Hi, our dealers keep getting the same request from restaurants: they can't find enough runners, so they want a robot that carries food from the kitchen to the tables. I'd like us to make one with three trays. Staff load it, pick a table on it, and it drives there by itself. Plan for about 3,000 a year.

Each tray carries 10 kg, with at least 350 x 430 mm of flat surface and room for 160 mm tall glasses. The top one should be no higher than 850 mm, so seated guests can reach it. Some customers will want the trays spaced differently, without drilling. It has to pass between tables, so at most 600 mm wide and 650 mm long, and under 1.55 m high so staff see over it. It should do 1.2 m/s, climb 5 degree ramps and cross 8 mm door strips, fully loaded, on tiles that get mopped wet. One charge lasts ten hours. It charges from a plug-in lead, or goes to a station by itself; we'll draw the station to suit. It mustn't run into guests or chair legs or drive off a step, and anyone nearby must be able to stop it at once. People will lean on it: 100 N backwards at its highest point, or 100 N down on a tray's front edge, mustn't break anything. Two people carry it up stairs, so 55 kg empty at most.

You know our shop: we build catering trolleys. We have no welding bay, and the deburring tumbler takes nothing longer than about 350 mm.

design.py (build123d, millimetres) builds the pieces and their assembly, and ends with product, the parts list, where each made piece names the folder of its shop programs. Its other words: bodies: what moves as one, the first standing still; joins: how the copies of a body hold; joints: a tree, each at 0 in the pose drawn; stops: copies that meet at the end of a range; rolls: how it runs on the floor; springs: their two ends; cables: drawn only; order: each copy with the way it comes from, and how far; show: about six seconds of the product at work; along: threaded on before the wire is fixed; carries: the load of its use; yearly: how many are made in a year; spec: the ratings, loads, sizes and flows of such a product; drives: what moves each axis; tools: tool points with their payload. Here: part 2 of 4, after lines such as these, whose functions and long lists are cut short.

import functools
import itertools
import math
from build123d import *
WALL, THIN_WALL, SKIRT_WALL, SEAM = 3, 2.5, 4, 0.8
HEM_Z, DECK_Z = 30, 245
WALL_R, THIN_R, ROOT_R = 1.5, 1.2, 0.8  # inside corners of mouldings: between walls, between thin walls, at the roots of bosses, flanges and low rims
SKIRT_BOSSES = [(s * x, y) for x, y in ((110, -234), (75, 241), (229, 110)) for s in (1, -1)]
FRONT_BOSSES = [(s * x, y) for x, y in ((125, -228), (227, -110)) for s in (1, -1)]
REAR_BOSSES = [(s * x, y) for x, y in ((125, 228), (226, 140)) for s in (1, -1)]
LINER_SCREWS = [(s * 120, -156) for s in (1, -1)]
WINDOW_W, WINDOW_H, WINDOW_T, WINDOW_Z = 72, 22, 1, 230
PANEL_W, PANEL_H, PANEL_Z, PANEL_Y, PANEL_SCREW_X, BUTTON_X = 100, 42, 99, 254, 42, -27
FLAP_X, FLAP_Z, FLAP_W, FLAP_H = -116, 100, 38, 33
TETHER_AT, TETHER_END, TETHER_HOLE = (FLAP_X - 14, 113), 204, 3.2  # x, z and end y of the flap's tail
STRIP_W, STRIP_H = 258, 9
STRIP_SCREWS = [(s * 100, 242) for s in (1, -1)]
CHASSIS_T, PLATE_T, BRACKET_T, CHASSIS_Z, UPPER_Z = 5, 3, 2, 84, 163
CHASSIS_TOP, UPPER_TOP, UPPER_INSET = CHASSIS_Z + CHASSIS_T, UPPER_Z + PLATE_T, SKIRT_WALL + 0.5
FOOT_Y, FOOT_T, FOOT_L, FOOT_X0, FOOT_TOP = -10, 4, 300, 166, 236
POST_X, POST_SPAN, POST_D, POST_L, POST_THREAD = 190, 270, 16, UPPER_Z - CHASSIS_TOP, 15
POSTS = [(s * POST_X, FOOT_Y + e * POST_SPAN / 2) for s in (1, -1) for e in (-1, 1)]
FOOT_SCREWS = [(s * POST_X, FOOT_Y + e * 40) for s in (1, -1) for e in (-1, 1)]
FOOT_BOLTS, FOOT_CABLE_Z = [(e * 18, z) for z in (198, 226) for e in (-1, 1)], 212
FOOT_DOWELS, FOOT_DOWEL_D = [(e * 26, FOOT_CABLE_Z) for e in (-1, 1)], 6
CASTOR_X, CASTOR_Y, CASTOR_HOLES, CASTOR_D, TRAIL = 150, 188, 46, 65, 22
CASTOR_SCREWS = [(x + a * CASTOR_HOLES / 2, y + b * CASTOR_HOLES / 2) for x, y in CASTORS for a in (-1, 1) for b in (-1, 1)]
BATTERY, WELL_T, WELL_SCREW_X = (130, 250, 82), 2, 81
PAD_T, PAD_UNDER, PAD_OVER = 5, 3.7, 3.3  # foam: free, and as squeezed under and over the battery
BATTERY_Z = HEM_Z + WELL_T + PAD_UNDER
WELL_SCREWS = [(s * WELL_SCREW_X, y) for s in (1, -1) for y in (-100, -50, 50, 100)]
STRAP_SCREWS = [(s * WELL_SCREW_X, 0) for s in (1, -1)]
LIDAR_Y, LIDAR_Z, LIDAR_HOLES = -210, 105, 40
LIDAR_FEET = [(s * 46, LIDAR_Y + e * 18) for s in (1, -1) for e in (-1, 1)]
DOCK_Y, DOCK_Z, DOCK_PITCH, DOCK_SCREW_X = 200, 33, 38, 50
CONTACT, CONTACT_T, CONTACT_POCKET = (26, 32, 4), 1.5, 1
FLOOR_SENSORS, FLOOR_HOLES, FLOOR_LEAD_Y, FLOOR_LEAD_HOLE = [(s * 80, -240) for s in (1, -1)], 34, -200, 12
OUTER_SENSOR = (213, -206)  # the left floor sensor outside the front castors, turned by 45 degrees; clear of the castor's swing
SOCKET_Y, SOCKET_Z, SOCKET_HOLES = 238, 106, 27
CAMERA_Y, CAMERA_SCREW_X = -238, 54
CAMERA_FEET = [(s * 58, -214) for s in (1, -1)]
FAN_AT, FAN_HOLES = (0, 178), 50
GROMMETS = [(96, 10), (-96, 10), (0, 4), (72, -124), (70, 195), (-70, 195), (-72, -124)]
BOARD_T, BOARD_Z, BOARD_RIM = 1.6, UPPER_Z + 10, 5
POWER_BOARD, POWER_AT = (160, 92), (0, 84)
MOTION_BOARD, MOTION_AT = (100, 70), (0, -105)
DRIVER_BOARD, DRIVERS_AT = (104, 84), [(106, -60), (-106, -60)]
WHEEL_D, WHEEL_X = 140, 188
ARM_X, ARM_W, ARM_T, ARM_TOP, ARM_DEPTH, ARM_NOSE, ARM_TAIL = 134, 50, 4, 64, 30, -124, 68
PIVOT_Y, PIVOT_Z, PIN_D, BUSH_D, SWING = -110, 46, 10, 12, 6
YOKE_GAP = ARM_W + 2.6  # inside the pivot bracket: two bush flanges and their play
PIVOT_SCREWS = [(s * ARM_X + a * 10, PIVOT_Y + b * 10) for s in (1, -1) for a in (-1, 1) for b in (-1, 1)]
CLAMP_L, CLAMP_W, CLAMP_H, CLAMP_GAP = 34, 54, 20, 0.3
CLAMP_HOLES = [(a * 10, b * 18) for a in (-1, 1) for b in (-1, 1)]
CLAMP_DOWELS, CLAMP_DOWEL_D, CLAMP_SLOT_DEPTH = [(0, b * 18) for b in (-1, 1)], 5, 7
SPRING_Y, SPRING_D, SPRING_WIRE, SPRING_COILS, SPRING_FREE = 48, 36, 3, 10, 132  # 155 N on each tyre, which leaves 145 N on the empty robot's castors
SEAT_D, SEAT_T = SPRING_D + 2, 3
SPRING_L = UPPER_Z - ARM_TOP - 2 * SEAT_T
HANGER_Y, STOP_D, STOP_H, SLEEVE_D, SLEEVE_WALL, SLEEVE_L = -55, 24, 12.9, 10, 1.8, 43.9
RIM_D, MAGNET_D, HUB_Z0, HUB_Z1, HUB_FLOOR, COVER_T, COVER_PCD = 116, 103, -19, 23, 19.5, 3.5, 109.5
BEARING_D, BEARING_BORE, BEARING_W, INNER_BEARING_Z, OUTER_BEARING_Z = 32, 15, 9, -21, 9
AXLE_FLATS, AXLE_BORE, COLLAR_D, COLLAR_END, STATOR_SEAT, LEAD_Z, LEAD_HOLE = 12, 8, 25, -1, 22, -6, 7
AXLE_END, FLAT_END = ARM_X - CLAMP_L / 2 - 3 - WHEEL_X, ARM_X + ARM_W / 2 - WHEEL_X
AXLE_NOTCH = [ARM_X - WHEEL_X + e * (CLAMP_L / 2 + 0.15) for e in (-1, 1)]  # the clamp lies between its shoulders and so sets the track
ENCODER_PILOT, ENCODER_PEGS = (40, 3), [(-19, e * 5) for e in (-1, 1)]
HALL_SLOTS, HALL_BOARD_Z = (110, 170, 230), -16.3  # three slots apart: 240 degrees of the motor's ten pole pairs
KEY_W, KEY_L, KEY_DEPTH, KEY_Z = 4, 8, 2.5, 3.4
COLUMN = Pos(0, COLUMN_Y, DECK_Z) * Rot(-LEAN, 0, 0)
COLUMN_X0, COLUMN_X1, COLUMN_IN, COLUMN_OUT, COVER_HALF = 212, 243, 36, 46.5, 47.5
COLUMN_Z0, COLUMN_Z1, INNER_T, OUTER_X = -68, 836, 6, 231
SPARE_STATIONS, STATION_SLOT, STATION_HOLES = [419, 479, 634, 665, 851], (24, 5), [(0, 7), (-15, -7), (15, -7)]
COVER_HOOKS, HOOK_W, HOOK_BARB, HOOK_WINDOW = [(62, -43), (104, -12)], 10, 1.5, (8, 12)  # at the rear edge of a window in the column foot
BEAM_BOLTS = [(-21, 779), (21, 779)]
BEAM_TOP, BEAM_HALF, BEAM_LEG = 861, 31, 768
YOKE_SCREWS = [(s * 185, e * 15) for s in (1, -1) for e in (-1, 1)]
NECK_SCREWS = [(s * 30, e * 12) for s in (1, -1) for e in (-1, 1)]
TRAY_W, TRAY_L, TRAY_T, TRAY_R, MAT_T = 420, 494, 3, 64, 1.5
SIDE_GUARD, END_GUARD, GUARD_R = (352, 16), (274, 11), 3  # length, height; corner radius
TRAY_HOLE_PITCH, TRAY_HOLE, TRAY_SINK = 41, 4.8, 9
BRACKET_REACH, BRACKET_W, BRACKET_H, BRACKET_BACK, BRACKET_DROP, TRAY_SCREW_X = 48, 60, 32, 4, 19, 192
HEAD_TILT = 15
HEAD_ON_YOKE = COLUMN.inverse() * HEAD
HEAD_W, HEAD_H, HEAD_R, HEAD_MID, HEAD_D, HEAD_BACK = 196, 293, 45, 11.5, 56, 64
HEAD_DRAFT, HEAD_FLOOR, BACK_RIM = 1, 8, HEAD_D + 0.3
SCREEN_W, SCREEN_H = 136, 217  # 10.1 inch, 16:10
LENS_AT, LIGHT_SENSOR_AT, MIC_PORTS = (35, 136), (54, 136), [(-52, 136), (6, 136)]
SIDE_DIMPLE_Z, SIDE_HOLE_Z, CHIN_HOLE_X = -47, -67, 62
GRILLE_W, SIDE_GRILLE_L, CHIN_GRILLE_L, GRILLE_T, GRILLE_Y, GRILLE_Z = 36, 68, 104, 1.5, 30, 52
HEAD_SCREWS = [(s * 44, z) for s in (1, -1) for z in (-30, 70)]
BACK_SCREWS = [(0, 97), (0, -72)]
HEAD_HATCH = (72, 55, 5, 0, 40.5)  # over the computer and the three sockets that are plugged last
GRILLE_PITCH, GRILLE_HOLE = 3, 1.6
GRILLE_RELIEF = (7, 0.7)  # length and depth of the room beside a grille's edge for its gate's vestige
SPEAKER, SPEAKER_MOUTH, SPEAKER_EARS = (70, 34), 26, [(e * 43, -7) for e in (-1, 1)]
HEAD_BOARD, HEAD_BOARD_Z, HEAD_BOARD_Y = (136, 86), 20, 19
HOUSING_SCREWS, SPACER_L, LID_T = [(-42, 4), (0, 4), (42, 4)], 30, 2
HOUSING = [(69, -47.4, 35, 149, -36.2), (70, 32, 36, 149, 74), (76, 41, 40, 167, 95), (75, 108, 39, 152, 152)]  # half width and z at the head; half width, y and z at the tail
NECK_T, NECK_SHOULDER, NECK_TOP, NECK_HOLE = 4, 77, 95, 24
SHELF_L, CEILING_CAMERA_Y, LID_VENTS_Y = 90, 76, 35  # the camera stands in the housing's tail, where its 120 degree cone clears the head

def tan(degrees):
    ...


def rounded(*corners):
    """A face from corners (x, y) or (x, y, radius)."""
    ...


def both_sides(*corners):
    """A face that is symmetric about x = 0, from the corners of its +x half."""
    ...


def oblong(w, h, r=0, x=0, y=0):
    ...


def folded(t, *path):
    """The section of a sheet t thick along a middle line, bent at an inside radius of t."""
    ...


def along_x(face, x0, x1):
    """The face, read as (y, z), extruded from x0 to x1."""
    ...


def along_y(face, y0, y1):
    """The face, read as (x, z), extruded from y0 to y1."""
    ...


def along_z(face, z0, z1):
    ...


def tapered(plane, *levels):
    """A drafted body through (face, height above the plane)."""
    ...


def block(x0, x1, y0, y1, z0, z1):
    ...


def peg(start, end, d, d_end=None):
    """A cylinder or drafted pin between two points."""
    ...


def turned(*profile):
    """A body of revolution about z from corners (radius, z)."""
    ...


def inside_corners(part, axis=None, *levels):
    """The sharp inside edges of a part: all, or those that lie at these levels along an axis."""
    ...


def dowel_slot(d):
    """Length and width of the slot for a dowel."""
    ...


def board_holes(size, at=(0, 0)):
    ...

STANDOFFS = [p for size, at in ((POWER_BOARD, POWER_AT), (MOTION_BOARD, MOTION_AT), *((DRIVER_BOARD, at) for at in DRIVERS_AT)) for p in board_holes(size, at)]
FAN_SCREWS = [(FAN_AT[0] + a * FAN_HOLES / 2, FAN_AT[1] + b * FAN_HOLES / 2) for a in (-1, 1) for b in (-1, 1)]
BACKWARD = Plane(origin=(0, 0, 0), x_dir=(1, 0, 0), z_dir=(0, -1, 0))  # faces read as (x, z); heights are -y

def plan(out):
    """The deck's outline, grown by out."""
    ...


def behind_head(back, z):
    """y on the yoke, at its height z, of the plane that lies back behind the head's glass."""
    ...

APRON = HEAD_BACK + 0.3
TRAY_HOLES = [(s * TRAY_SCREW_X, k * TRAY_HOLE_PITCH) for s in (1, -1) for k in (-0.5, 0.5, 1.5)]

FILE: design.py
def make_tray():
    bend = 2 * TRAY_T
    guard = lambda half, height: folded(TRAY_T, (half - 20, TRAY_T / 2), (half - TRAY_T / 2, TRAY_T / 2), (half - TRAY_T / 2, height))
    tab = lambda length, height: both_sides((length / 2, -1), (length / 2, height, GUARD_R))
    side = along_y(guard(TRAY_W / 2, SIDE_GUARD[1]), -300, 300) & along_x(tab(*SIDE_GUARD), 0, 300)
    end = along_x(guard(TRAY_L / 2, END_GUARD[1]), -300, 300) & along_y(tab(*END_GUARD), 0, 300)
    with BuildPart() as tray:
        with BuildSketch():
            RectangleRounded(TRAY_W - 2 * bend, TRAY_L - 2 * bend, TRAY_R)
        extrude(amount=TRAY_T)
        add([side, end, Rot(0, 0, 180) * side, Rot(0, 0, 180) * end])
        with Locations(*[(x, y, TRAY_T) for x, y in TRAY_HOLES]):
            CounterSinkHole(TRAY_HOLE / 2, TRAY_SINK / 2, counter_sink_angle=90)  # M4, under the mat
    return tray.part


def make_mat():
    with BuildPart() as mat:
        with BuildSketch():
            RectangleRounded(TRAY_W - 4 * TRAY_T, TRAY_L - 4 * TRAY_T, TRAY_R)
        extrude(amount=MAT_T)
    return mat.part


def bracket_casting():
    """The tray bracket as cast: the column's face is x = 0, the tray lies on z = 0."""
    def plan_form(back, back_w, tip_w, r):
        return along_z(rounded((-back, -back_w / 2, r), (-back, back_w / 2, r), (-BRACKET_REACH - 1, tip_w / 2), (-BRACKET_REACH - 1, -tip_w / 2)), -BRACKET_H - 2, 1)
    with BuildPart() as bracket:
        add(along_y(rounded((0, 0), (-BRACKET_REACH, 0, 1), (-BRACKET_REACH, -8, 2), (-BRACKET_BACK, 0.4 - BRACKET_H, 2), (0, -BRACKET_H)), -BRACKET_W, BRACKET_W))
        add(plan_form(0, BRACKET_W, BRACKET_W - 2.6, 0), mode=Mode.INTERSECT)
        room = along_y(rounded((-BRACKET_BACK, -40), (-BRACKET_BACK, -6.8, 1), (-BRACKET_REACH - 2, -3.2), (-BRACKET_REACH - 2, -40)), -BRACKET_W, BRACKET_W)
        add(room & plan_form(BRACKET_BACK, BRACKET_W - 10, BRACKET_W - 7, 1), mode=Mode.SUBTRACT)
        add(tapered(Plane.YZ, (oblong(19, 4.9, 1, 0, -BRACKET_DROP), -0.5), (oblong(18.2, 3.9, 1, 0, -BRACKET_DROP), 4)))  # tongue for the column's slot
    return bracket.part


def make_tray_bracket():
    with BuildPart() as bracket:
        add(bracket_casting())
        add([peg((-BRACKET_BACK - 1, a, b - BRACKET_DROP), (0.5, a, b - BRACKET_DROP), 4.5) for a, b in STATION_HOLES], mode=Mode.SUBTRACT)
        add([peg((TRAY_SCREW_X - COLUMN_X0, y, 1), (TRAY_SCREW_X - COLUMN_X0, y, -9), 4) for y in (TRAY_HOLE_PITCH / 2, -TRAY_HOLE_PITCH / 2)], mode=Mode.SUBTRACT)  # M4
    return bracket.part


# ---------------------------------------------------------------- head

def head_outline(grow):
    return oblong(HEAD_W + 2 * grow, HEAD_H + 2 * grow, HEAD_R + grow, 0, HEAD_MID)


def head_body_form(inset, y0, y1):
    return tapered(BACKWARD, *[(head_outline(y * tan(HEAD_DRAFT) - inset), -y) for y in (y0, y1)])


GRILLE_OUT = GRILLE_Y * tan(HEAD_DRAFT)
SIDE_SEATS = [Plane((s * (HEAD_W / 2 + GRILLE_OUT), GRILLE_Y, GRILLE_Z), x_dir=(0, 0, 1), z_dir=(s, -tan(HEAD_DRAFT), 0)) for s in (1, -1)]
CHIN_SEAT = Plane((0, GRILLE_Y, HEAD_MID - HEAD_H / 2 - GRILLE_OUT), x_dir=(1, 0, 0), z_dir=(0, -tan(HEAD_DRAFT), -1))


def grille_openings(reach=1):
    """The rebated openings for the three grilles, carried on to reach outside the head."""
    slot = lambda length, width, z0: along_z(oblong(length, width, width / 2), z0, reach)
    relief = along_z(oblong(GRILLE_RELIEF[0], 2 * GRILLE_RELIEF[1], 0.5, 0, GRILLE_W / 2), -GRILLE_T, reach)
    return [seat * (slot(length + 0.3, GRILLE_W + 0.3, -GRILLE_T) + relief + slot(length - 5, SPEAKER_MOUTH, -THIN_WALL - 0.5))
            for seat, length in ((SIDE_SEATS[0], SIDE_GRILLE_L), (SIDE_SEATS[1], SIDE_GRILLE_L), (CHIN_SEAT, CHIN_GRILLE_L))]


def small_openings(reach=1):
    """The dimple and the pin hole low on the left side, and the pin hole beside the chin grille."""
    side, chin = HEAD_W / 2 + GRILLE_OUT, HEAD_MID - HEAD_H / 2 - GRILLE_OUT
    return [*[peg((side - depth, GRILLE_Y, z), (side + reach, GRILLE_Y, z), d) for z, d, depth in ((SIDE_DIMPLE_Z, 6, 0.6), (SIDE_HOLE_Z, 4, THIN_WALL + 0.5))],
            peg((CHIN_HOLE_X, GRILLE_Y, chin + THIN_WALL + 2), (CHIN_HOLE_X, GRILLE_Y, chin - reach), 3)]


SPEAKER_SEATS = [seat.location * Pos(0, 0, -THIN_WALL) for seat in SIDE_SEATS]
EAR_SEATS = [seat * Plane((x, -s, z), z_dir=(0, -s, 0)).location for seat, s in zip(SPEAKER_SEATS, (1, -1)) for x, z in SPEAKER_EARS]  # on an ear's rear face, z rearward


def ear_boss(seat):
    """A boss from the head's floor up to a speaker's ear."""
    x, y, z = seat.position
    return peg((x, HEAD_FLOOR + 1, z), (x, y, z), 6.4, 6).cut(seat * block(-5, 5, -5, 5, -2, 3), seat * peg((0, 0, -1), (0, 0, -20), 2.5, 1.7))


@functools.cache
def make_head_body():
    floor, seat = HEAD_FLOOR + THIN_WALL, HEAD_BACK - THIN_WALL
    pin = lambda p, y0, y1, d0, d1=None: peg((p[0], y0, p[1]), (p[0], y1, p[1]), d0, d1)
    with BuildPart() as body:
        add(head_body_form(0, 0, HEAD_D))
        add(tapered(BACKWARD, (head_outline(-1.5), 1), (head_outline(-1.8), -HEAD_FLOOR)), mode=Mode.SUBTRACT)
        fillet(inside_corners(body.part), ROOT_R)
        add(head_body_form(THIN_WALL, floor, HEAD_D + 1), mode=Mode.SUBTRACT)
        fillet(inside_corners(body.part), THIN_R)
        add([pin(p, floor - 1, seat, 10.2, 8) for p in HEAD_SCREWS + BACK_SCREWS] + [ear_boss(at) for at in EAR_SEATS])
        add([pin(p, HEAD_FLOOR - 1, seat - 14, 6.2, 4.8) + pin(p, seat - 15, seat + 1, 2.8, 3.1) for p in HEAD_SCREWS + BACK_SCREWS], mode=Mode.SUBTRACT)
        add([pin(p, floor - 1, HEAD_BOARD_Y, 6.4, 6) for p in board_holes(HEAD_BOARD, (0, HEAD_BOARD_Z))])
        fillet(inside_corners(body.part, Axis.Y, floor), ROOT_R)
        add([pin(p, floor - 0.5, HEAD_BOARD_Y + 1, 2.1, 2.3) for p in board_holes(HEAD_BOARD, (0, HEAD_BOARD_Z))], mode=Mode.SUBTRACT)
        add([pin(LENS_AT, HEAD_FLOOR - 1, floor + 1, 14)] + [pin(p, HEAD_FLOOR - 1, floor + 1, 6.2) for p in MIC_PORTS + [LIGHT_SENSOR_AT]], mode=Mode.SUBTRACT)
        add(along_y(oblong(44, 12, 3, 0, -50), HEAD_FLOOR - 1, floor + 1), mode=Mode.SUBTRACT)  # for the display's flat cable
        add(grille_openings() + small_openings(), mode=Mode.SUBTRACT)
    return body.part


def make_head_bezel():
    with BuildPart() as bezel:
        add(tapered(BACKWARD, (head_outline(-1.9), 0), (head_outline(-2.05), -HEAD_FLOOR)))
        fillet(bezel.faces().sort_by(Axis.Y)[-1].edges(), ROOT_R)  # clears the round in the body's recess
        add(tapered(BACKWARD, (head_outline(-4), -2), (head_outline(-3.85), -HEAD_FLOOR - 1)), mode=Mode.SUBTRACT)
        fillet(inside_corners(bezel.part), THIN_R)
        with BuildSketch(BACKWARD):
            RectangleRounded(SCREEN_W + 2.2, SCREEN_H + 2.2, 3)
            with Locations(LENS_AT):
                Circle(7)
            with Locations(*MIC_PORTS):
                Circle(1.75)
            with Locations(LIGHT_SENSOR_AT):
                Circle(2)
        extrude(amount=-3, mode=Mode.SUBTRACT)
    return bezel.part


def back_dish(inset, y):
    body = along_y(head_outline(HEAD_D * tan(HEAD_DRAFT) - inset), y, HEAD_BACK - inset)
    return body.fillet(7 - inset, body.faces().sort_by(Axis.Y)[-1].edges())


def make_head_back():
    with BuildPart() as back:
        add(back_dish(0, BACK_RIM))
        add(back_dish(THIN_WALL, BACK_RIM - 1), mode=Mode.SUBTRACT)
        with BuildSketch(BACKWARD.offset(THIN_WALL - HEAD_BACK)):  # pilots round two bosses of the body
            with Locations(*BACK_SCREWS):
                Circle(5.8)
                Circle(4.2, mode=Mode.SUBTRACT)
        extrude(amount=2.5)
        with BuildSketch(BACKWARD.offset(-HEAD_BACK)):  # under the rear housing and the yoke cap
            with Locations(*HEAD_SCREWS, *BACK_SCREWS):
                Circle(2.2)
            with Locations(*HOUSING_SCREWS):
                Circle(2.5)
            add(oblong(*HEAD_HATCH))
        extrude(amount=THIN_WALL + 1, mode=Mode.SUBTRACT)
    return back.part


def grille(length):
    with BuildPart() as plate:
        with BuildSketch():
            SlotOverall(length, GRILLE_W)
            for turn in (0, 180):
                for r in (5.5, 9.5, 13.5):
                    SlotArc(Rot(0, 0, turn) * Pos(length / 2 - GRILLE_W / 2, 0) * Edge.make_circle(r, start_angle=-48, end_angle=48), 2, mode=Mode.SUBTRACT)
            with GridLocations(GRILLE_PITCH, GRILLE_PITCH, (length - GRILLE_W - 8) // GRILLE_PITCH, (SPEAKER_MOUTH - 2) // GRILLE_PITCH):
                Circle(GRILLE_HOLE / 2, mode=Mode.SUBTRACT)
        extrude(amount=-GRILLE_T)
        with BuildSketch():
            x = length / 2 - GRILLE_W / 2 - 1.5
            for turn in (0, 180):
                add(Rot(0, 0, turn) * rounded((x, 0), (x + 7, 14.5), (x + 5.4, 15.2), (x - 2, 0), (x + 5.4, -15.2), (x + 7, -14.5)))
        extrude(amount=0.5)
    return plate.part


def make_side_grille():
    return grille(SIDE_GRILLE_L)


def make_chin_grille():
    return grille(CHIN_GRILLE_L)


def housing_form(inset):
    """The rear housing as a solid, moved in by inset; a room runs on past the open top, bottom and front."""
    wires = []
    for k, (x0, z0, x1, y1, z1) in enumerate(HOUSING):
        up, ahead = inset * (-1, 0.5, 0.9, 1)[k], inset / 2
        rise, narrow = (z1 - z0) / (y1 - APRON), (x0 - x1) / (y1 - APRON)
        plane = Plane((0, APRON, z0 + up), x_dir=(1, 0, 0), z_dir=(0, -rise, 1))
        stretch = math.hypot(1, rise)
        wires.append((plane * both_sides((x0 + ahead * narrow - 1.1 * inset, -ahead * stretch), (x1 - 0.65 * inset, (y1 - inset - APRON) * stretch, 5 - inset))).outer_wire())
    return Solid.make_loft(wires, ruled=True)


HOUSING_SEAT = HEAD_BACK + NECK_T + SPACER_L
HOUSING_RIM = HEAD_BACK + SEAM  # the seam leaves room for the gate's vestige
HOUSING_POCKET, POCKET_FLARE = 16, 2.4  # the screw pockets at their floor, and their draft


@functools.cache
def make_rear_housing():
    pin = lambda p, y0, y1, d0, d1=None: peg((p[0], y0, p[1]), (p[0], y1, p[1]), d0, d1)
    pocket = lambda p, floor, d: pin(p, floor, 160, d, d + POCKET_FLARE)
    with BuildPart() as housing:
        add(housing_form(0))
        add(housing_form(THIN_WALL).cut(*[pocket(p, HOUSING_SEAT, HOUSING_POCKET + 2 * THIN_WALL) for p in HOUSING_SCREWS]), mode=Mode.SUBTRACT)
        add([pocket(p, HOUSING_SEAT + THIN_WALL, HOUSING_POCKET) + pin(p, HOUSING_SEAT - 1, HOUSING_SEAT + 4, 4.5) for p in HOUSING_SCREWS], mode=Mode.SUBTRACT)
        split(bisect_by=BACKWARD.offset(-HOUSING_RIM), keep=Keep.BOTTOM)
        fillet([edge for edge in inside_corners(housing.part) if edge.center().Z > HOUSING[1][1]], THIN_R)  # the two creases of the step
        fillet(inside_corners(housing.part), THIN_R / 2)  # roots of the screw pockets
    return housing.part


LID_RISE = math.atan2(HOUSING[3][4] - HOUSING[3][1], HOUSING[3][3] - APRON)
LID_SEAT = Pos(0, APRON, HOUSING[3][1]) * Rot(math.degrees(LID_RISE), 0, 0)
NECK_SHELF = Pos(0, HEAD_BACK + NECK_T / 2, NECK_TOP) * Rot(HEAD_TILT, 0, 0)  # level; z = 0 is the middle of the sheet


def make_housing_lid():
    x0, _, x1, y1, _ = HOUSING[3]
    lens = LID_SEAT.inverse() * NECK_SHELF * Pos(0, CEILING_CAMERA_Y, 30)
    with BuildPart() as lid:
        with BuildSketch():
            add(both_sides((x0 - 0.4, 1.2, 1), (x1, (y1 - APRON) / math.cos(LID_RISE), 5)))
            with Locations((0, lens.position.Y)):
                Circle(9, mode=Mode.SUBTRACT)  # for the ceiling camera
            with Locations((0, LID_VENTS_Y)), GridLocations(10, 10, 6, 3):
                Circle(3, mode=Mode.SUBTRACT)  # the computer's warm air leaves here
        extrude(amount=LID_T)
    return lid.part


# ---------------------------------------------------------------- frame

def drill_through(holes, z0, z1):
    """Upright holes from {diameter: places}."""
    return [peg((x, y, z0), (x, y, z1), d) for d, places in holes.items() for x, y in places]


def upright_tab(x0, x1, y, top):
    """A tab folded up from the chassis, its rear face at y."""
    mid = CHASSIS_Z + CHASSIS_T / 2
    return along_x(folded(CHASSIS_T, (y - 14, mid), (y - CHASSIS_T / 2, mid), (y - CHASSIS_T / 2, top)), x0, x1)


HANGERS = [(s * ARM_X, HANGER_Y) for s in (1, -1)]
SPRINGS = [(s * ARM_X, SPRING_Y) for s in (1, -1)]
DOCK_SCREWS = [(s * DOCK_SCREW_X, DOCK_Y) for s in (1, -1)]
FLOOR_SCREWS = [(x + e * FLOOR_HOLES / 2, y) for x, y in FLOOR_SENSORS for e in (-1, 1)]
FLOOR_SCREWS += [(s * (OUTER_SENSOR[0] + e), OUTER_SENSOR[1] + e) for s in (1, -1) for e in (-FLOOR_HOLES / math.sqrt(8), FLOOR_HOLES / math.sqrt(8))]
FLOOR_LEADS = [(x, FLOOR_LEAD_Y) for x, _ in FLOOR_SENSORS]
CHASSIS_THREADS = {3: FLOOR_SCREWS, 4: SKIRT_BOSSES + LIDAR_FEET + DOCK_SCREWS, 5: CASTOR_SCREWS + WELL_SCREWS + STRAP_SCREWS + PIVOT_SCREWS, 6: HANGERS}
TAB_THREADS = [(s * PANEL_SCREW_X, PANEL_Y, PANEL_Z) for s in (1, -1)] + [(FLAP_X + s * SOCKET_HOLES / 2, SOCKET_Y, SOCKET_Z) for s in (1, -1)]  # M3
UPPER_THREADS = {3: FRONT_BOSSES + REAR_BOSSES + CAMERA_FEET + FAN_SCREWS + SPRINGS}


def make_chassis_plate():
    bend = 2 * CHASSIS_T
    wheel_bay = rounded((92, -38, 5), (WHEEL_X - 27, -38, 3), (WHEEL_X - 27, -78, 5), (WHEEL_X + 30, -78, 5), (WHEEL_X + 30, 78, 5), (92, 78, 5))
    with BuildPart() as chassis:
        with BuildSketch(Plane.XY.offset(CHASSIS_Z)):
            add(plan(4))
            RectangleRounded(BATTERY[0] + 2, BATTERY[1] + 2, 1, mode=Mode.SUBTRACT)
            add([wheel_bay, wheel_bay.mirror(Plane.YZ)], mode=Mode.SUBTRACT)
            add(oblong(76, 74, 4, 0, LIDAR_Y + 6), mode=Mode.SUBTRACT)  # the lidar comes out downward
            add([oblong(116, 60, 2, 0, PANEL_Y - bend + 30), oblong(52, 60, 2, FLAP_X, SOCKET_Y - bend + 30)], mode=Mode.SUBTRACT)
        extrude(amount=CHASSIS_T)
        add([upright_tab(s * (PANEL_SCREW_X - 5.5), s * (PANEL_SCREW_X + 10), PANEL_Y, PANEL_Z + 11) for s in (1, -1)] + [upright_tab(FLAP_X - 20, FLAP_X + 20, SOCKET_Y, SOCKET_Z + 13)])
        add(drill_through({**CHASSIS_THREADS, 6.6: POSTS, FLOOR_LEAD_HOLE: FLOOR_LEADS, 20: [(0, DOCK_Y)]}, CHASSIS_Z - 1, CHASSIS_TOP + 1), mode=Mode.SUBTRACT)
        add([peg((x, y + 1, z), (x, y - CHASSIS_T - 1, z), 3) for x, y, z in TAB_THREADS], mode=Mode.SUBTRACT)
        add([peg((x, SOCKET_Y + 1, z), (x, SOCKET_Y - CHASSIS_T - 1, z), d) for x, z, d in ((FLAP_X, SOCKET_Z, 16.4), (*TETHER_AT, TETHER_HOLE))], mode=Mode.SUBTRACT)
    return chassis.part


def make_upper_plate():
    with BuildPart() as plate:
        with BuildSketch(Plane.XY.offset(UPPER_Z)):
            add(plan(-UPPER_INSET))
            with Locations(*DRIVERS_AT), GridLocations(14, 1, 5, 1):
                SlotOverall(44, 6, rotation=90, mode=Mode.SUBTRACT)  # air for the boards; none lie over the battery
            for x in range(-24, 25, 8):
                with Locations((FAN_AT[0] + x, FAN_AT[1])):
                    SlotOverall(2 * math.isqrt(28 ** 2 - x ** 2), 5, rotation=90, mode=Mode.SUBTRACT)  # guard of the fan
            add([oblong(9, 30, 4.5, x, y + 10.5) for x, y in STRIP_SCREWS], mode=Mode.SUBTRACT)  # a driver reaches the light board
        extrude(amount=PLATE_T)
        add(drill_through({**UPPER_THREADS, 3.4: LINER_SCREWS, 4.2: STANDOFFS, 5.5: FOOT_SCREWS, 6.6: POSTS, 20: GROMMETS}, UPPER_Z - 1, UPPER_TOP + 1), mode=Mode.SUBTRACT)
    return plate.part


def make_post():
    with BuildPart() as post:
        Cylinder(POST_D / 2, POST_L, align=(Align.CENTER, Align.CENTER, Align.MIN))
        chamfer(post.edges().filter_by(GeomType.CIRCLE), 0.5)
        for end in (Pos(0, 0, 0), Pos(0, 0, POST_L) * Rot(180, 0, 0)):  # M6, 15 deep
            add(end * turned((0, 0), (3, 0), (3, POST_THREAD), (2.5, POST_THREAD), (2.5, POST_THREAD + 4), (0, POST_THREAD + 5.5)), mode=Mode.SUBTRACT)
    return post.part


def make_battery_well():
    x, y, low = (BATTERY[0] + WELL_T) / 2 + 1, (BATTERY[1] + WELL_T) / 2 + 1, HEM_Z + WELL_T / 2
    high, rim = CHASSIS_Z - WELL_T / 2, WELL_SCREW_X + 9
    with BuildPart() as well:
        add(along_y(folded(WELL_T, (-rim, high), (-x, high), (-x, low), (x, low), (x, high), (rim, high)), 8 - y, y - 8))
        add(along_x(folded(WELL_T, (-y, 70), (-y, low), (y, low), (y, 70)), 8 - x, x - 8))
        add(drill_through({5.5: WELL_SCREWS, 7: STRAP_SCREWS}, CHASSIS_Z - 3, CHASSIS_Z + 1), mode=Mode.SUBTRACT)
    return well.part


STRAP_Z = BATTERY_Z + BATTERY[2] + PAD_OVER


def make_battery_strap():
    x, low, high, rim = (BATTERY[0] + WELL_T) / 2 + 2, CHASSIS_TOP + WELL_T / 2, STRAP_Z + WELL_T / 2, WELL_SCREW_X + 9
    with BuildPart() as strap:
        add(along_y(folded(WELL_T, (-rim, low), (-x, low), (-x, high), (x, high), (x, low), (rim, low)), -20, 20))
        add(drill_through({5.5: STRAP_SCREWS}, CHASSIS_Z, CHASSIS_TOP + 3), mode=Mode.SUBTRACT)
    return strap.part


def make_battery_pad():
    with BuildPart() as pad:
        with BuildSketch():
            RectangleRounded(116, 38, 4)
        extrude(amount=PAD_T)
    return pad.part


LIDAR_SCREWS = [(a * LIDAR_HOLES / 2, b * LIDAR_HOLES / 2) for a in (-1, 1) for b in (-1, 1)]


def make_lidar_bracket():
    low, high = CHASSIS_Z - BRACKET_T / 2, LIDAR_Z - BRACKET_T / 2
    with BuildPart() as bracket:
        add(along_y(folded(BRACKET_T, (-54, low), (-34, low), (-34, high), (34, high), (34, low), (54, low)), -28, 28))
        add(drill_through({3.4: LIDAR_SCREWS, 4.5: [(x, y - LIDAR_Y) for x, y in LIDAR_FEET]}, CHASSIS_Z - 3, LIDAR_Z + 1), mode=Mode.SUBTRACT)
    return bracket.part


def make_camera_bracket():
    with BuildPart() as bracket:
        add(along_x(folded(BRACKET_T, (CAMERA_Y + 34, UPPER_TOP + 1), (CAMERA_Y + 1, UPPER_TOP + 1), (CAMERA_Y + 1, WINDOW_Z + 8)), -66, 66))
        add(along_y(oblong(86, 40, 3, 0, WINDOW_Z + 9), CAMERA_Y - 1, CAMERA_Y + 3), mode=Mode.SUBTRACT)
        add([peg((x, CAMERA_Y - 1, WINDOW_Z), (x, CAMERA_Y + 3, WINDOW_Z), 3.4) for x in (CAMERA_SCREW_X, -CAMERA_SCREW_X)], mode=Mode.SUBTRACT)
        add(drill_through({3.4: CAMERA_FEET}, UPPER_Z, UPPER_TOP + 3), mode=Mode.SUBTRACT)
    return bracket.part


def dock_cup(inset, z1):
    at = lambda z: oblong(80 - 2 * inset + (z - DOCK_Z) * 0.05, 42 - 2 * inset + (z - DOCK_Z) * 0.05, 6 - inset)
    z0 = DOCK_Z + inset if inset else DOCK_Z - CONTACT_POCKET
    return tapered(Plane.XY, (at(z0), z0), (at(z1), z1))


def make_dock_block():
    with BuildPart() as dock:
        add([dock_cup(0, CHASSIS_Z - 1), along_z(oblong(2 * DOCK_SCREW_X + 16, 50, 8), CHASSIS_Z - WALL, CHASSIS_Z)])
        add(dock_cup(THIN_WALL, CHASSIS_Z + 1), mode=Mode.SUBTRACT)
        fillet(inside_corners(dock.part), THIN_R)
        add([along_z(oblong(*[size + 0.3 for size in CONTACT], s * DOCK_PITCH / 2), DOCK_Z - 2, DOCK_Z) for s in (1, -1)], mode=Mode.SUBTRACT)  # the pockets key the contacts
        add(drill_through({4.5: [(s * DOCK_SCREW_X, 0) for s in (1, -1)], 4.3: [(s * DOCK_PITCH / 2, 0) for s in (1, -1)]}, DOCK_Z - 1, CHASSIS_Z + 1), mode=Mode.SUBTRACT)
    return dock.part


def make_dock_contact():
    with BuildPart() as contact:
        with BuildSketch():
            RectangleRounded(*CONTACT)
            Circle(2, mode=Mode.SUBTRACT)
        extrude(amount=CONTACT_T)
    return contact.part


def make_column_foot():
    x, z, half = COLUMN_X0 - FOOT_T / 2, UPPER_TOP + FOOT_T / 2, FOOT_L / 2
    windows = [Pos(0, -FOOT_Y, 0) * COLUMN * along_x(oblong(*HOOK_WINDOW, 1, y - HOOK_WINDOW[0] / 2, h), x - 3, x + 3) for y, h in COVER_HOOKS]
    with BuildPart() as foot:
        add(along_y(folded(FOOT_T, (FOOT_X0, z), (x, z), (x, FOOT_TOP)), -half, half))
        add(along_x(both_sides((half, UPPER_Z), (half, UPPER_TOP + 30, 5), (128, FOOT_TOP, 12)), FOOT_X0 - 1, COLUMN_X0 + 1), mode=Mode.INTERSECT)
        add(drill_through({6.6: [(POST_X, y - FOOT_Y) for _, y in POSTS[:2]], 5.5: [(POST_X, y - FOOT_Y) for _, y in FOOT_SCREWS[:2]]}, UPPER_Z, UPPER_TOP + 5), mode=Mode.SUBTRACT)
        add([peg((x - 3, *p), (x + 3, *p), d) for d, places in ((8.7, FOOT_BOLTS), (FOOT_DOWEL_D, FOOT_DOWELS), (18, [(0, FOOT_CABLE_Z)])) for p in places], mode=Mode.SUBTRACT)  # dowel holes H7
        add(windows + [window.mirror(Plane.XZ) for window in windows], mode=Mode.SUBTRACT)  # one foot suits both sides
    return foot.part


LEG_X = COLUMN_X0 + INNER_T


def make_yoke_beam():
    t, flat = PLATE_T, BEAM_HALF - 2 * PLATE_T
    x, y, z = LEG_X + t / 2, BEAM_HALF - t / 2, BEAM_TOP - t / 2
    legs = both_sides((29, BEAM_LEG, 4), (29, 810), (flat, 820), (flat, BEAM_TOP + 1))
    with BuildPart() as beam:
        add(along_y(folded(t, (-x, BEAM_LEG), (-x, z), (x, z), (x, BEAM_LEG)), -30, 30) & along_x(legs, -230, 230))
        add(along_x(folded(t, (-y, BEAM_TOP - 20), (-y, z), (y, z), (y, BEAM_TOP - 20)), -204, 204))
        add([block(s * 203, s * 230, -7, 7, COLUMN_Z1 - 12, BEAM_TOP + 1) for s in (1, -1)], mode=Mode.SUBTRACT)  # cable ways
        add(drill_through({4.4: YOKE_SCREWS, 6.4: NECK_SCREWS, NECK_HOLE: [(0, 0)]}, BEAM_TOP - 4, BEAM_TOP + 1), mode=Mode.SUBTRACT)
        add([peg((-230, *p), (230, *p), 5.5) for p in BEAM_BOLTS], mode=Mode.SUBTRACT)
    return beam.part


CEILING_SCREWS = [(s * 10, CEILING_CAMERA_Y) for s in (1, -1)]


def make_head_bracket():
    t, z = NECK_T, BEAM_TOP + NECK_T / 2
    shelf = HEAD_ON_YOKE * NECK_SHELF
    path = [(24, z), (behind_head(HEAD_BACK + t / 2, z), z), *[(p.Y, p.Z) for y in (0, SHELF_L) for p in [(shelf * Pos(0, y, 0)).position]]]
    pin = lambda p, d: HEAD_ON_YOKE * peg((p[0], HEAD_BACK - 1, p[1]), (p[0], HEAD_BACK + t + 1, p[1]), d)
    with BuildPart() as bracket:
        add(along_x(folded(t, *path), -58, 58))
        add([HEAD_ON_YOKE * block(s * 20, s * 60, HEAD_BACK - 1, 170, NECK_SHOULDER, 130) for s in (1, -1)], mode=Mode.SUBTRACT)
        add(HEAD_ON_YOKE * block(-5, 5, HEAD_BACK - 1, 170, NECK_TOP - 9, 130) & shelf * block(-6, 6, -20, 9, -20, 20), mode=Mode.SUBTRACT)  # for the head of the upper back screw
        add(HEAD_ON_YOKE * along_y(oblong(*HEAD_HATCH), HEAD_BACK - 1, HEAD_BACK + t + 1), mode=Mode.SUBTRACT)
        add([pin(p, 4.4) for p in HEAD_SCREWS] + [pin(p, 4) for p in HOUSING_SCREWS] + [pin(BACK_SCREWS[1], 10)], mode=Mode.SUBTRACT)
        add(drill_through({5.5: NECK_SCREWS, NECK_HOLE: [(0, 0)]}, BEAM_TOP - 1, BEAM_TOP + t + 1), mode=Mode.SUBTRACT)
        add([shelf * hole for hole in drill_through({3.4: CEILING_SCREWS}, -t, t)], mode=Mode.SUBTRACT)
    return bracket.part

# ---------------------------------------------------------------- suspension and drive wheels

def channel(width, top, bottom, y0, y1):
    """A folded channel, open below, width outside."""
    x, z = (width - ARM_T) / 2, top - ARM_T / 2
    return along_y(folded(ARM_T, (-x, bottom), (-x, z), (x, z), (x, bottom)), y0, y1)


PIVOT_W = YOKE_GAP + 2 * ARM_T


def make_pivot_bracket():
    with BuildPart() as bracket:
        add(channel(PIVOT_W, CHASSIS_Z, PIVOT_Z - 13, -18, 18))
        add(along_x(both_sides((18, PIVOT_Z - 13, 6), (18, CHASSIS_Z + 1)), -40, 40), mode=Mode.INTERSECT)
        add(peg((-40, 0, PIVOT_Z), (40, 0, PIVOT_Z), PIN_D), mode=Mode.SUBTRACT)  # H7, reamed in line
        add(drill_through({5.5: [(x - ARM_X, y - PIVOT_Y) for x, y in PIVOT_SCREWS[:4]]}, CHASSIS_Z - 5, CHASSIS_Z + 1), mode=Mode.SUBTRACT)
    return bracket.part


def make_swing_arm():
    low = ARM_TOP - ARM_DEPTH
    with BuildPart() as arm:
        add(channel(ARM_W, ARM_TOP, low, ARM_NOSE, ARM_TAIL))
        add(along_x(rounded((ARM_NOSE, low, 6), (ARM_TAIL, low, 12), (ARM_TAIL, ARM_TOP + 1), (ARM_NOSE, ARM_TOP + 1)), -40, 40), mode=Mode.INTERSECT)
        add(peg((-40, PIVOT_Y, PIVOT_Z), (40, PIVOT_Y, PIVOT_Z), BUSH_D), mode=Mode.SUBTRACT)  # H7, reamed in line
        add(drill_through({6.6: CLAMP_HOLES, CLAMP_DOWEL_D: CLAMP_DOWELS, 16: [(0, HANGER_Y)], 3: [(0, SPRING_Y)]}, ARM_TOP - 5, ARM_TOP + 1), mode=Mode.SUBTRACT)
    return arm.part


PIN_L, PIN_GROOVE = PIVOT_W + 4, PIVOT_W + 0.5
PIN_PROFILE = [(0, 2), (6.7, 2), (7, 1.7), (7, 0), (PIN_D / 2 - 0.015, 0), (PIN_D / 2 - 0.015, -PIN_GROOVE), (4, -PIN_GROOVE), (4, -PIN_GROOVE - 1.1),
               (PIN_D / 2 - 0.015, -PIN_GROOVE - 1.1), (PIN_D / 2 - 0.015, 0.6 - PIN_L), (PIN_D / 2 - 0.615, -PIN_L), (0, -PIN_L)]  # groove for DIN 6799 8


def make_pivot_pin():
    with BuildPart() as pin:
        with BuildSketch(Plane.XZ):
            Polygon(*PIN_PROFILE, align=None)
        revolve(axis=Axis.Z)
    return pin.part


SHANK_R = 7.4
VEE_APEX, VEE_ROOF = AXLE_FLATS / 2 - CLAMP_GAP + SHANK_R * math.sqrt(2), AXLE_FLATS - CLAMP_GAP + 0.2  # a 90 degree vee centres the shank and presses its flat on the arm
CLAMP_HALF = [(VEE_APEX - VEE_ROOF, VEE_ROOF), (7.8, VEE_APEX - 7.8), (7.8, 0, 0.5), (CLAMP_W / 2, 0, 1), (CLAMP_W / 2, CLAMP_H - 6, 1), (13, CLAMP_H - 6, 1), (10, CLAMP_H, 2)]


def make_axle_clamp():
    with BuildPart() as clamp:
        with BuildSketch(Plane.YZ):
            add(both_sides(*CLAMP_HALF))
        extrude(amount=CLAMP_L / 2, both=True)
        add(drill_through({6: CLAMP_HOLES, CLAMP_DOWEL_D: CLAMP_DOWELS[:1]}, -1, CLAMP_H), mode=Mode.SUBTRACT)  # M6; dowel hole H7
        with BuildSketch():
            with Locations(CLAMP_DOWELS[1]):
                SlotOverall(*dowel_slot(CLAMP_DOWEL_D), rotation=90)
        extrude(amount=CLAMP_SLOT_DEPTH, mode=Mode.SUBTRACT)
    return clamp.part


def make_spring():
    with BuildPart() as spring:
        with BuildSketch():
            Circle(SPRING_D / 2)
            Circle(SPRING_D / 2 - SPRING_WIRE, mode=Mode.SUBTRACT)
        extrude(amount=SPRING_L)
    return spring.part


def make_spring_seat():
    bore = SPRING_D / 2 - SPRING_WIRE
    with BuildPart() as seat:
        with BuildSketch(Plane.XZ):
            Polygon((1.7, 0), (SEAT_D / 2, 0), (SEAT_D / 2 - 0.1, SEAT_T), (bore - 0.2, SEAT_T), (bore - 0.5, 13), (bore - 1.3, 15), (bore - 2.8, 15), (bore - 3.1, SEAT_T), (1.75, SEAT_T), align=None)
        revolve(axis=Axis.Z)
    return seat.part


def make_rubber_stop():
    with BuildPart() as stop:
        with BuildSketch():
            Circle(STOP_D / 2)
            Circle(SLEEVE_D / 2 - 0.25, mode=Mode.SUBTRACT)
        extrude(amount=STOP_H)
    return stop.part


def make_hanger_sleeve():
    with BuildPart() as sleeve:
        with BuildSketch():
            Circle(SLEEVE_D / 2)
            Circle(SLEEVE_D / 2 - SLEEVE_WALL, mode=Mode.SUBTRACT)
        extrude(amount=SLEEVE_L)
    return sleeve.part


SEAT_R, SHOULDER = BEARING_BORE / 2 - 0.005, 9.75  # 6002 seats, g6: the outer rings turn, so the inner ones slide on
INNER_END, OUTER_END = INNER_BEARING_Z + BEARING_W, OUTER_BEARING_Z + BEARING_W
STATOR_R, STATOR_END = STATOR_SEAT / 2 + 0.02, OUTER_BEARING_Z - 1  # s6
INNER_SHOULDER = INNER_END + 0.2  # room for the tolerances of hub, cover and bearings
AXLE_INBOARD = [(SHANK_R - 0.5, AXLE_END), (SHANK_R, AXLE_END + 0.5), (SHANK_R, INNER_BEARING_Z - 1.5), (SEAT_R, INNER_BEARING_Z - 1), (SEAT_R, INNER_SHOULDER),
                (SHOULDER, INNER_SHOULDER), (SHOULDER, INNER_END + 1), (COLLAR_D / 2, INNER_END + 1)]
AXLE_OUTBOARD = [(COLLAR_D / 2, COLLAR_END), (STATOR_R, COLLAR_END), (STATOR_R, STATOR_END - 0.5), (STATOR_R - 0.5, STATOR_END), (SHOULDER, STATOR_END), (SHOULDER, OUTER_BEARING_Z),
                 (SEAT_R, OUTER_BEARING_Z), (SEAT_R, OUTER_END - 0.5), (SEAT_R - 0.5, OUTER_END)]
KEY_FLOOR = STATOR_SEAT / 2 - KEY_DEPTH


def key_outline():
    return oblong(KEY_W, KEY_L, KEY_W / 2, 0, KEY_Z)


def make_axle():
    with BuildPart() as axle:
        with BuildSketch(Plane.XZ):
            Polygon((AXLE_BORE / 2, AXLE_END), *AXLE_INBOARD, *AXLE_OUTBOARD, (0, OUTER_END), (0, LEAD_Z + 6.4), (AXLE_BORE / 2, LEAD_Z + 4), align=None)
        revolve(axis=Axis.Z)
        add([block(-AXLE_FLATS / 2, -10, -10, 10, AXLE_END - 1, FLAT_END), block(AXLE_FLATS / 2, 10, -10, 10, *AXLE_NOTCH)], mode=Mode.SUBTRACT)
        add(along_x(key_outline(), KEY_FLOOR, 15), mode=Mode.SUBTRACT)  # DIN 6885 key, 4 x 4
        add(peg((-15, 0, LEAD_Z), (15, 0, LEAD_Z), LEAD_HOLE), mode=Mode.SUBTRACT)  # for the motor and encoder leads
    return axle.part


RIM_TOP_R, MAGNET_END, RELIEF_R = RIM_D / 2 - (HUB_Z1 - HUB_Z0) * tan(1), 13, 13.5
COVER_SCREW_PLACES = [(COVER_PCD / 2 * math.cos(math.radians(a)), COVER_PCD / 2 * math.sin(math.radians(a))) for a in range(30, 390, 60)]
HUB_OUTSIDE = [(RIM_TOP_R, HUB_Z1 - 1.5), (RIM_TOP_R - 1.5, HUB_Z1), (0, HUB_Z1), (0, HUB_FLOOR), (RELIEF_R - 0.1, HUB_FLOOR, 0.6), (RELIEF_R, OUTER_END)]
HUB_INSIDE = [(20, OUTER_BEARING_Z), (20.6, HUB_FLOOR - 1), (21.6, HUB_FLOOR), (49.1, HUB_FLOOR), (50.1, HUB_FLOOR - 1), (50.25, MAGNET_END)]
HUB_BORE = [(MAGNET_D / 2, MAGNET_END), (MAGNET_D / 2, HUB_Z0 + 0.5), (MAGNET_D / 2 + 0.5, HUB_Z0)]
HOUSING_R = BEARING_D / 2 - 0.01  # 6002 seats, N7
HUB_SEAT = [(HOUSING_R, OUTER_END), (HOUSING_R, OUTER_BEARING_Z + 0.5), (HOUSING_R + 0.5, OUTER_BEARING_Z)]


def make_hub():
    with BuildPart() as hub:
        with BuildSketch(Plane.XZ):
            add(rounded((RIM_D / 2, HUB_Z0), *HUB_OUTSIDE, *HUB_SEAT, *HUB_INSIDE, *HUB_BORE))
        revolve(axis=Axis.Z)
        add([Pos(x, y, HUB_Z0) * turned((0, 0), (1.5, 0), (1.5, 8), (1.25, 8), (1.25, 10), (0, 10.75)) for x, y in COVER_SCREW_PLACES], mode=Mode.SUBTRACT)  # M3
    return hub.part


COVER_Z, SPIGOT_R, SPIGOT_END = HUB_Z0 - COVER_T, MAGNET_D / 2 - 0.02, HUB_Z0 + 2.5
COVER_SPIGOT = [(SPIGOT_R, HUB_Z0), (SPIGOT_R, SPIGOT_END - 0.5), (SPIGOT_R - 0.5, SPIGOT_END)]
COVER_INSIDE = [(48.1, SPIGOT_END), (47.9, HUB_Z0 + 0.5), (47.4, HUB_Z0), (22, HUB_Z0), (21, HUB_Z0 + 1)]
PILOT_R, PILOT_Z = ENCODER_PILOT[0] / 2, INNER_END - ENCODER_PILOT[1]
COVER_PILOT = [(20.8, PILOT_Z), (PILOT_R, PILOT_Z), (PILOT_R, INNER_END - 0.5), (PILOT_R - 0.5, INNER_END)]  # centres the encoder ring
COVER_SEAT = [(HOUSING_R + 0.5, INNER_END), (HOUSING_R, INNER_END - 0.5), (HOUSING_R, INNER_BEARING_Z)]


def make_hub_cover():
    with BuildPart() as cover:
        with BuildSketch(Plane.XZ):
            Polygon((RELIEF_R - 0.1, COVER_Z), (RIM_D / 2 - 0.15, COVER_Z), (RIM_D / 2, HUB_Z0), *COVER_SPIGOT, *COVER_INSIDE, *COVER_PILOT, *COVER_SEAT, (RELIEF_R, INNER_BEARING_Z), align=None)
        revolve(axis=Axis.Z)
        add(drill_through({3.2: COVER_SCREW_PLACES}, COVER_Z - 1, HUB_Z0 + 1), mode=Mode.SUBTRACT)
    return cover.part


def make_tyre():
    with BuildPart() as tyre:
        with BuildSketch(Plane.XZ):
            add(rounded((RIM_D / 2 + 0.03, HUB_Z0), (WHEEL_D / 2, HUB_Z0, 6), (WHEEL_D / 2, HUB_Z1, 6), (RIM_TOP_R + 0.005, HUB_Z1)))
        revolve(axis=Axis.Z)
    return tyre.part


# ---------------------------------------------------------------- circuit boards

POWER_PLUGS = {"battery": (0, -35), "pack": (-22, -36), "left drive": (44, -36), "right drive": (-44, -36), "head": (71, -12), "motion": (-72, -8),
               "socket": (-58, 37), "button": (-40, 37), "stop": (-22, 37), "fan": (16, 37), "light": (36, 37), "dock": (58, 37), "charge": (19, -36), "yoke stop": (71, -28)}
MOTION_PLUGS = {"power": (-22, 28), "left drive": (43, 14), "right drive": (-43, 14), "lidar": (43, -12), "camera": (0, -28), "head": (-43, -12),
                "left floor": (16, -29), "right floor": (-16, -29)}
DRIVER_PLUGS = {"power": (-32, 34), "phases": (12, 31), "encoder": (26, -35), "bus": (-8, -35)}
HEAD_PLUGS = {"power": (-22, 33), "data": (22, 33), "left speaker": (-61, 12), "right speaker": (61, 12), "display": (0, -37), "microphones": (44, 26),
              "front camera": (-44, 26), "ceiling camera": (2, 33), "left antenna": (-32, -34), "right antenna": (32, -34)}
COMPUTER_AT, COMPUTER = (0, -4), (44, 43)
LIGHT_Y, LIGHT_PLUG = 250, (60, -3)
BATTERY_PLUG_Y = -68


def plain_board(size, pegs=()):
    with BuildPart() as board:
        with BuildSketch():
            RectangleRounded(*size, 3)
            with Locations(*board_holes(size)):
                Circle(1.6, mode=Mode.SUBTRACT)
            for at in pegs:
                with Locations(at):
                    Circle(1.5, mode=Mode.SUBTRACT)
        extrude(amount=BOARD_T)
    return board.part


def make_power_board():
    return plain_board(POWER_BOARD)


def make_motion_board():
    return plain_board(MOTION_BOARD)


def make_driver_board():
    x, y = DRIVER_PLUGS["phases"]
    return plain_board(DRIVER_BOARD, [(x + s * 8, y - 2.3) for s in (1, -1)])  # pegs of the motor socket


def make_head_board():
    return plain_board(HEAD_BOARD)


def make_light_board():
    with BuildPart() as board:
        with BuildSketch():
            add(Pos(0, -LIGHT_Y) * ((plan(-2) - plan(-21)) & oblong(STRIP_W - 14, 100, 0, 0, LIGHT_Y)))
            with Locations(*[(x, y - LIGHT_Y) for x, y in STRIP_SCREWS]):
                Circle(1.6, mode=Mode.SUBTRACT)
        extrude(amount=BOARD_T)
    return board.part


# ---------------------------------------------------------------- bought parts

LUG_T, LUG_REACH, LUG_H = 0.8, 9, 11
CONTACT_STACK = list(itertools.accumulate((DOCK_Z + THIN_WALL, 0.8, 3.2, LUG_T, 0.5)))  # washer, nut, lug, spring washer, nut: the lug is clamped by metal alone


def ring(bore, d, z0, z1):
    return turned((bore / 2, z0), (d / 2, z0), (d / 2, z1), (bore / 2, z1))


def hexagon(flats, z0, z1):
    r = flats / math.sqrt(3)
    return along_z(rounded(*[(r * math.cos(math.radians(a)), r * math.sin(math.radians(a))) for a in range(0, 360, 60)]), z0, z1)


def shank(d, length):
    return [(0, -length), (0.38 * d, -length), (d / 2, 0.12 * d - length)]


@functools.cache
def cap_screw(d, length):
    """ISO 4762"""
    head, key = {3: (5.5, 2.5), 4: (7, 3), 5: (8.5, 4), 6: (10, 5)}[d]
    return turned(*shank(d, length), (d / 2, 0), (head / 2, 0), (head / 2, 0.9 * d), (0.45 * head, d), (0, d)) - hexagon(key, 0.45 * d, d + 1)


@functools.cache
def button_screw(d, length):
    """ISO 7380"""
    head, high = 1.9 * d, 0.55 * d
    return turned(*shank(d, length), (d / 2, 0), (head / 2, 0), (head / 2, 0.15 * high), (0.45 * head, 0.4 * high), (0.38 * d, high), (0, high)) - hexagon(0.6 * d, 0.3 * high, d)


@functools.cache
def sunk_screw(d, length):
    """ISO 10642"""
    return turned(*shank(d, length), (d / 2, -0.62 * d), (1.12 * d, 0), (0, 0)) - hexagon({3: 2, 4: 2.5}[d], -0.45 * d, 1)


@functools.cache
def tapping_screw(d, length):
    head, high = 1.9 * d, 0.83 * d
    body = turned((0, -length), (0.1 * d, -length), (d / 2, 0.8 * d - length), (d / 2, 0), (head / 2, 0), (head / 2, 0.55 * high), (0.62 * d, high), (0, high))
    return body.cut(block(-0.45 * d, 0.45 * d, -0.1 * d, 0.1 * d, 0.4 * high, d), block(-0.1 * d, 0.1 * d, -0.45 * d, 0.45 * d, 0.4 * high, d))


def nut(d, flats, high):
    return hexagon(flats, 0, high) - peg((0, 0, -1), (0, 0, high + 1), d)


def dowel(d, length):
    """ISO 2338, m6"""
    return turned((0, 0), (0.4 * d, 0), (d / 2, 0.1 * d), (d / 2, length - 0.1 * d), (0.4 * d, length), (0, length))


def make_lug():
    """Its tongue points to -x, and its barrel stands upright."""
    return ring(4.3, 8, 0, LUG_T).fuse(block(-9, -3, -2, 2, 0, LUG_T), block(-9, -8.2, -2, 2, 0, 4), peg((-LUG_REACH, 0, 3), (-LUG_REACH, 0, LUG_H), 4.2))


def make_lock_nut():
    return nut(5, 8, 4.7) + turned((2.5, 4.7), (3.75, 4.7), (3.2, 6.2), (2.5, 6.2))


def clinch_nut(d):
    hole, body, high = {5: (6.4, 8.7, 2), 6: (8.7, 11, 4)}[d]
    return turned((d / 2, -0.9), (hole / 2, -0.9), (hole / 2, 0), (body / 2, 0), (body / 2, high), (d / 2, high))


def make_pin_clip():
    return ring(8, 16, 0, 1) - along_z(rounded((0, 3.4), (0, -3.4), (9, -3.4), (9, 3.4)), -1, 2)


def make_pivot_bush():
    return turned((PIN_D / 2 + 0.02, -ARM_T), (BUSH_D / 2 + 0.03, -ARM_T), (BUSH_D / 2 + 0.03, 0), (9, 0), (9, 1), (PIN_D / 2 + 0.02, 1))


def make_spacer():
    return hexagon(7, 0, SPACER_L) + peg((0, 0, -6), (0, 0, 0), 4) - peg((0, 0, SPACER_L - 10), (0, 0, SPACER_L + 1), 4)


def grommet(hole, wall, bore):
    r = hole / 2
    return turned((bore / 2, -2), (r - 0.2, -2), (r + 1.2, 0), (r, 0), (r, wall), (r + 1.5, wall), (r + 1.5, wall + 2), (bore / 2, wall + 2))


def make_axle_bush():
    r = AXLE_BORE / 2
    return turned((r - 0.5, -2), (r + 1.5, -2), (r + 1.5, 0), (r + 0.1, 0), (r + 0.1, 10), (r - 0.5, 10))


def make_stator():
    with BuildPart() as stator:
        add(turned((STATOR_SEAT / 2, COLLAR_END), (26, COLLAR_END), (26, -12), (30, -12), (30, 12), (26, 12), (26, STATOR_END), (STATOR_SEAT / 2, STATOR_END)))
        with PolarLocations(36.2, 18):
            Box(13, 9, 31)  # coils
        with PolarLocations(43.5, 18):
            Box(2.2, 12.8, 24)  # pole shoes
        add([Rot(0, 0, a) * block(42.6, 44.2, -1.4, 1.4, HALL_BOARD_Z, -9) for a in HALL_SLOTS])  # Hall sensors in the slots, facing the magnets
        add(Rot(0, 0, HALL_SLOTS[0] - 6) * Solid.revolve(Plane.XZ * oblong(16.5, 0.8, 0, 36.25, HALL_BOARD_Z + 0.4), HALL_SLOTS[2] - HALL_SLOTS[0] + 12, Axis.Z))  # their board
        add([block(0, KEY_FLOOR + 4.2, -KEY_W / 2, KEY_W / 2, -5, 12), *drill_through({3.1: ENCODER_PEGS}, COLLAR_END - 1, COLLAR_END + 4)], mode=Mode.SUBTRACT)
    return stator.part


def make_encoder_ring():
    r, top = PILOT_R + 0.02, INNER_END + 2
    return turned((16.5, INNER_END), (r, INNER_END), (r, PILOT_Z + 0.5), (21.2, PILOT_Z + 0.5), (21.2, top), (16.5, top))


def make_encoder_head():
    return block(-24, -14, -8, 8, INNER_END + 3, COLLAR_END).fuse(*drill_through({3: ENCODER_PEGS}, COLLAR_END - 1, COLLAR_END + 3))


def make_floor_sensor():
    """z = 0 is its back; it looks along z."""
    body = along_z(oblong(FLOOR_HOLES + 8, 14, 4), 0, 2) + along_z(oblong(26, 14, 2), 2, 12)
    return body.cut(*drill_through({3.4: [(e * FLOOR_HOLES / 2, 0) for e in (-1, 1)]}, -1, 3), *drill_through({7: [(e * 6, 0) for e in (-1, 1)]}, 11, 13))


def make_magnet_ring():
    with BuildPart() as rotor:
        add(ring(97, MAGNET_D - 0.06, -MAGNET_END, MAGNET_END))
        with PolarLocations(47.2, 20):
            Box(3, 12.4, 24)  # magnets
    return rotor.part


def make_castor_plate():
    with BuildPart() as plate:
        with BuildSketch(Plane.XY.offset(CHASSIS_Z)):
            RectangleRounded(60, 60, 6)
            with GridLocations(CASTOR_HOLES, CASTOR_HOLES, 2, 2):
                Circle(2.75, mode=Mode.SUBTRACT)
        extrude(amount=-2.5)
        add(turned((0, 68), (8, 68), (8, 70), (5, 70), (5, 77), (20, 77), (20, CHASSIS_Z - 2), (0, CHASSIS_Z - 2)))
    return plate.part


def make_castor_fork():
    leg = rounded((-13, 72), (TRAIL - 11, CASTOR_D / 2 - 10, 8), (TRAIL + 11, CASTOR_D / 2 - 10, 8), (13, 72))
    with BuildPart() as fork:
        add([ring(10.1, 42, 70.05, 76.95), along_x(leg, 12.2, 14.7), along_x(leg, -14.7, -12.2)])
        add(peg((-16.5, TRAIL, CASTOR_D / 2), (16.5, TRAIL, CASTOR_D / 2), 8))
    return fork.part


def make_castor_wheel():
    return turned((4.04, -12), (9, -12), (9, -8), (24, -8), (24, -12), (CASTOR_D / 2, -12, 6), (CASTOR_D / 2, 12, 6), (24, 12), (24, 8), (9, 8), (9, 12), (4.04, 12))


def make_battery():
    return along_z(oblong(BATTERY[0], BATTERY[1], 8), 0, BATTERY[2]) + block(-16, 16, -88, BATTERY_PLUG_Y, BATTERY[2], BATTERY[2] + 16)


def make_lidar():
    body = along_z(oblong(56, 56, 6), 0, 28) + turned((0, 28), (24, 28), (24, 34), (21, 52), (22, 52), (22, 55), (0, 55))
    return body.cut(*drill_through({3: LIDAR_SCREWS}, -1, 8))


def make_depth_camera():
    """The lens looks toward -y; y = 0 is the face of its flange."""
    body = along_y(oblong(84, 19, 9), -9, 0).fuse(along_y(oblong(122, 16, 3), 0, 2), along_y(oblong(90, 21, 5), 2, 22))
    return body.cut(*[peg((x, -1, 0), (x, 3, 0), 3.4) for x in (CAMERA_SCREW_X, -CAMERA_SCREW_X)], *[peg((x, -10, 0), (x, -8, 0), 9) for x in (-25, 0, 25)])


def make_fan():
    with BuildPart() as fan:
        with BuildSketch():
            RectangleRounded(60, 60, 4)
            Circle(28.5, mode=Mode.SUBTRACT)
            Circle(12)
            with GridLocations(FAN_HOLES, FAN_HOLES, 2, 2):
                Circle(1.75, mode=Mode.SUBTRACT)
        extrude(amount=15)
        with Locations((0, 0, 7.5)), PolarLocations(20, 7):
            Box(19, 1.2, 14, rotation=(45, 0, 0))
    return fan.part


def make_fan_guard():
    with BuildPart() as guard:
        with BuildSketch():
            for r in range(29, 4, -6):
                Circle(r)
                Circle(r - 1.5, mode=Mode.SUBTRACT)
            for turn in (45, -45):
                Rectangle(66, 1.5, rotation=turn)
            with GridLocations(FAN_HOLES, FAN_HOLES, 2, 2):
                Circle(4)
                Circle(1.75, mode=Mode.SUBTRACT)
        extrude(amount=1.5)
    return guard.part


def make_stop_button():
    return turned((0, -32), (7.5, -32), (7.5, -12), (8, -12), (8, 0), (11, 0), (11, 8), (8, 8), (8, 16), (14, 17), (14, 26, 4), (0, 26))


def make_power_button():
    return turned((0, -22), (5.5, -22), (5.5, -10), (6, -10), (6, 0), (7, 0), (7, 1.5), (4.5, 1.5), (4.5, 3), (0, 3))


def make_charge_socket():
    flange = along_z(rounded((25, 0, 4), (0, 11.5, 8), (-25, 0, 4), (0, -11.5, 8)), 0, 2).cut(*drill_through({3.4: [(s * SOCKET_HOLES / 2, 0) for s in (1, -1)]}, -1, 3))
    return flange + turned((0, -18), (8, -18), (8, 16), (6, 16), (6, 6), (0, 6))


def make_display():
    return along_y(oblong(SCREEN_W, SCREEN_H, 2), 0, 2.1) + along_y(oblong(SCREEN_W + 10, SCREEN_H + 14, 2), 2.1, HEAD_FLOOR)
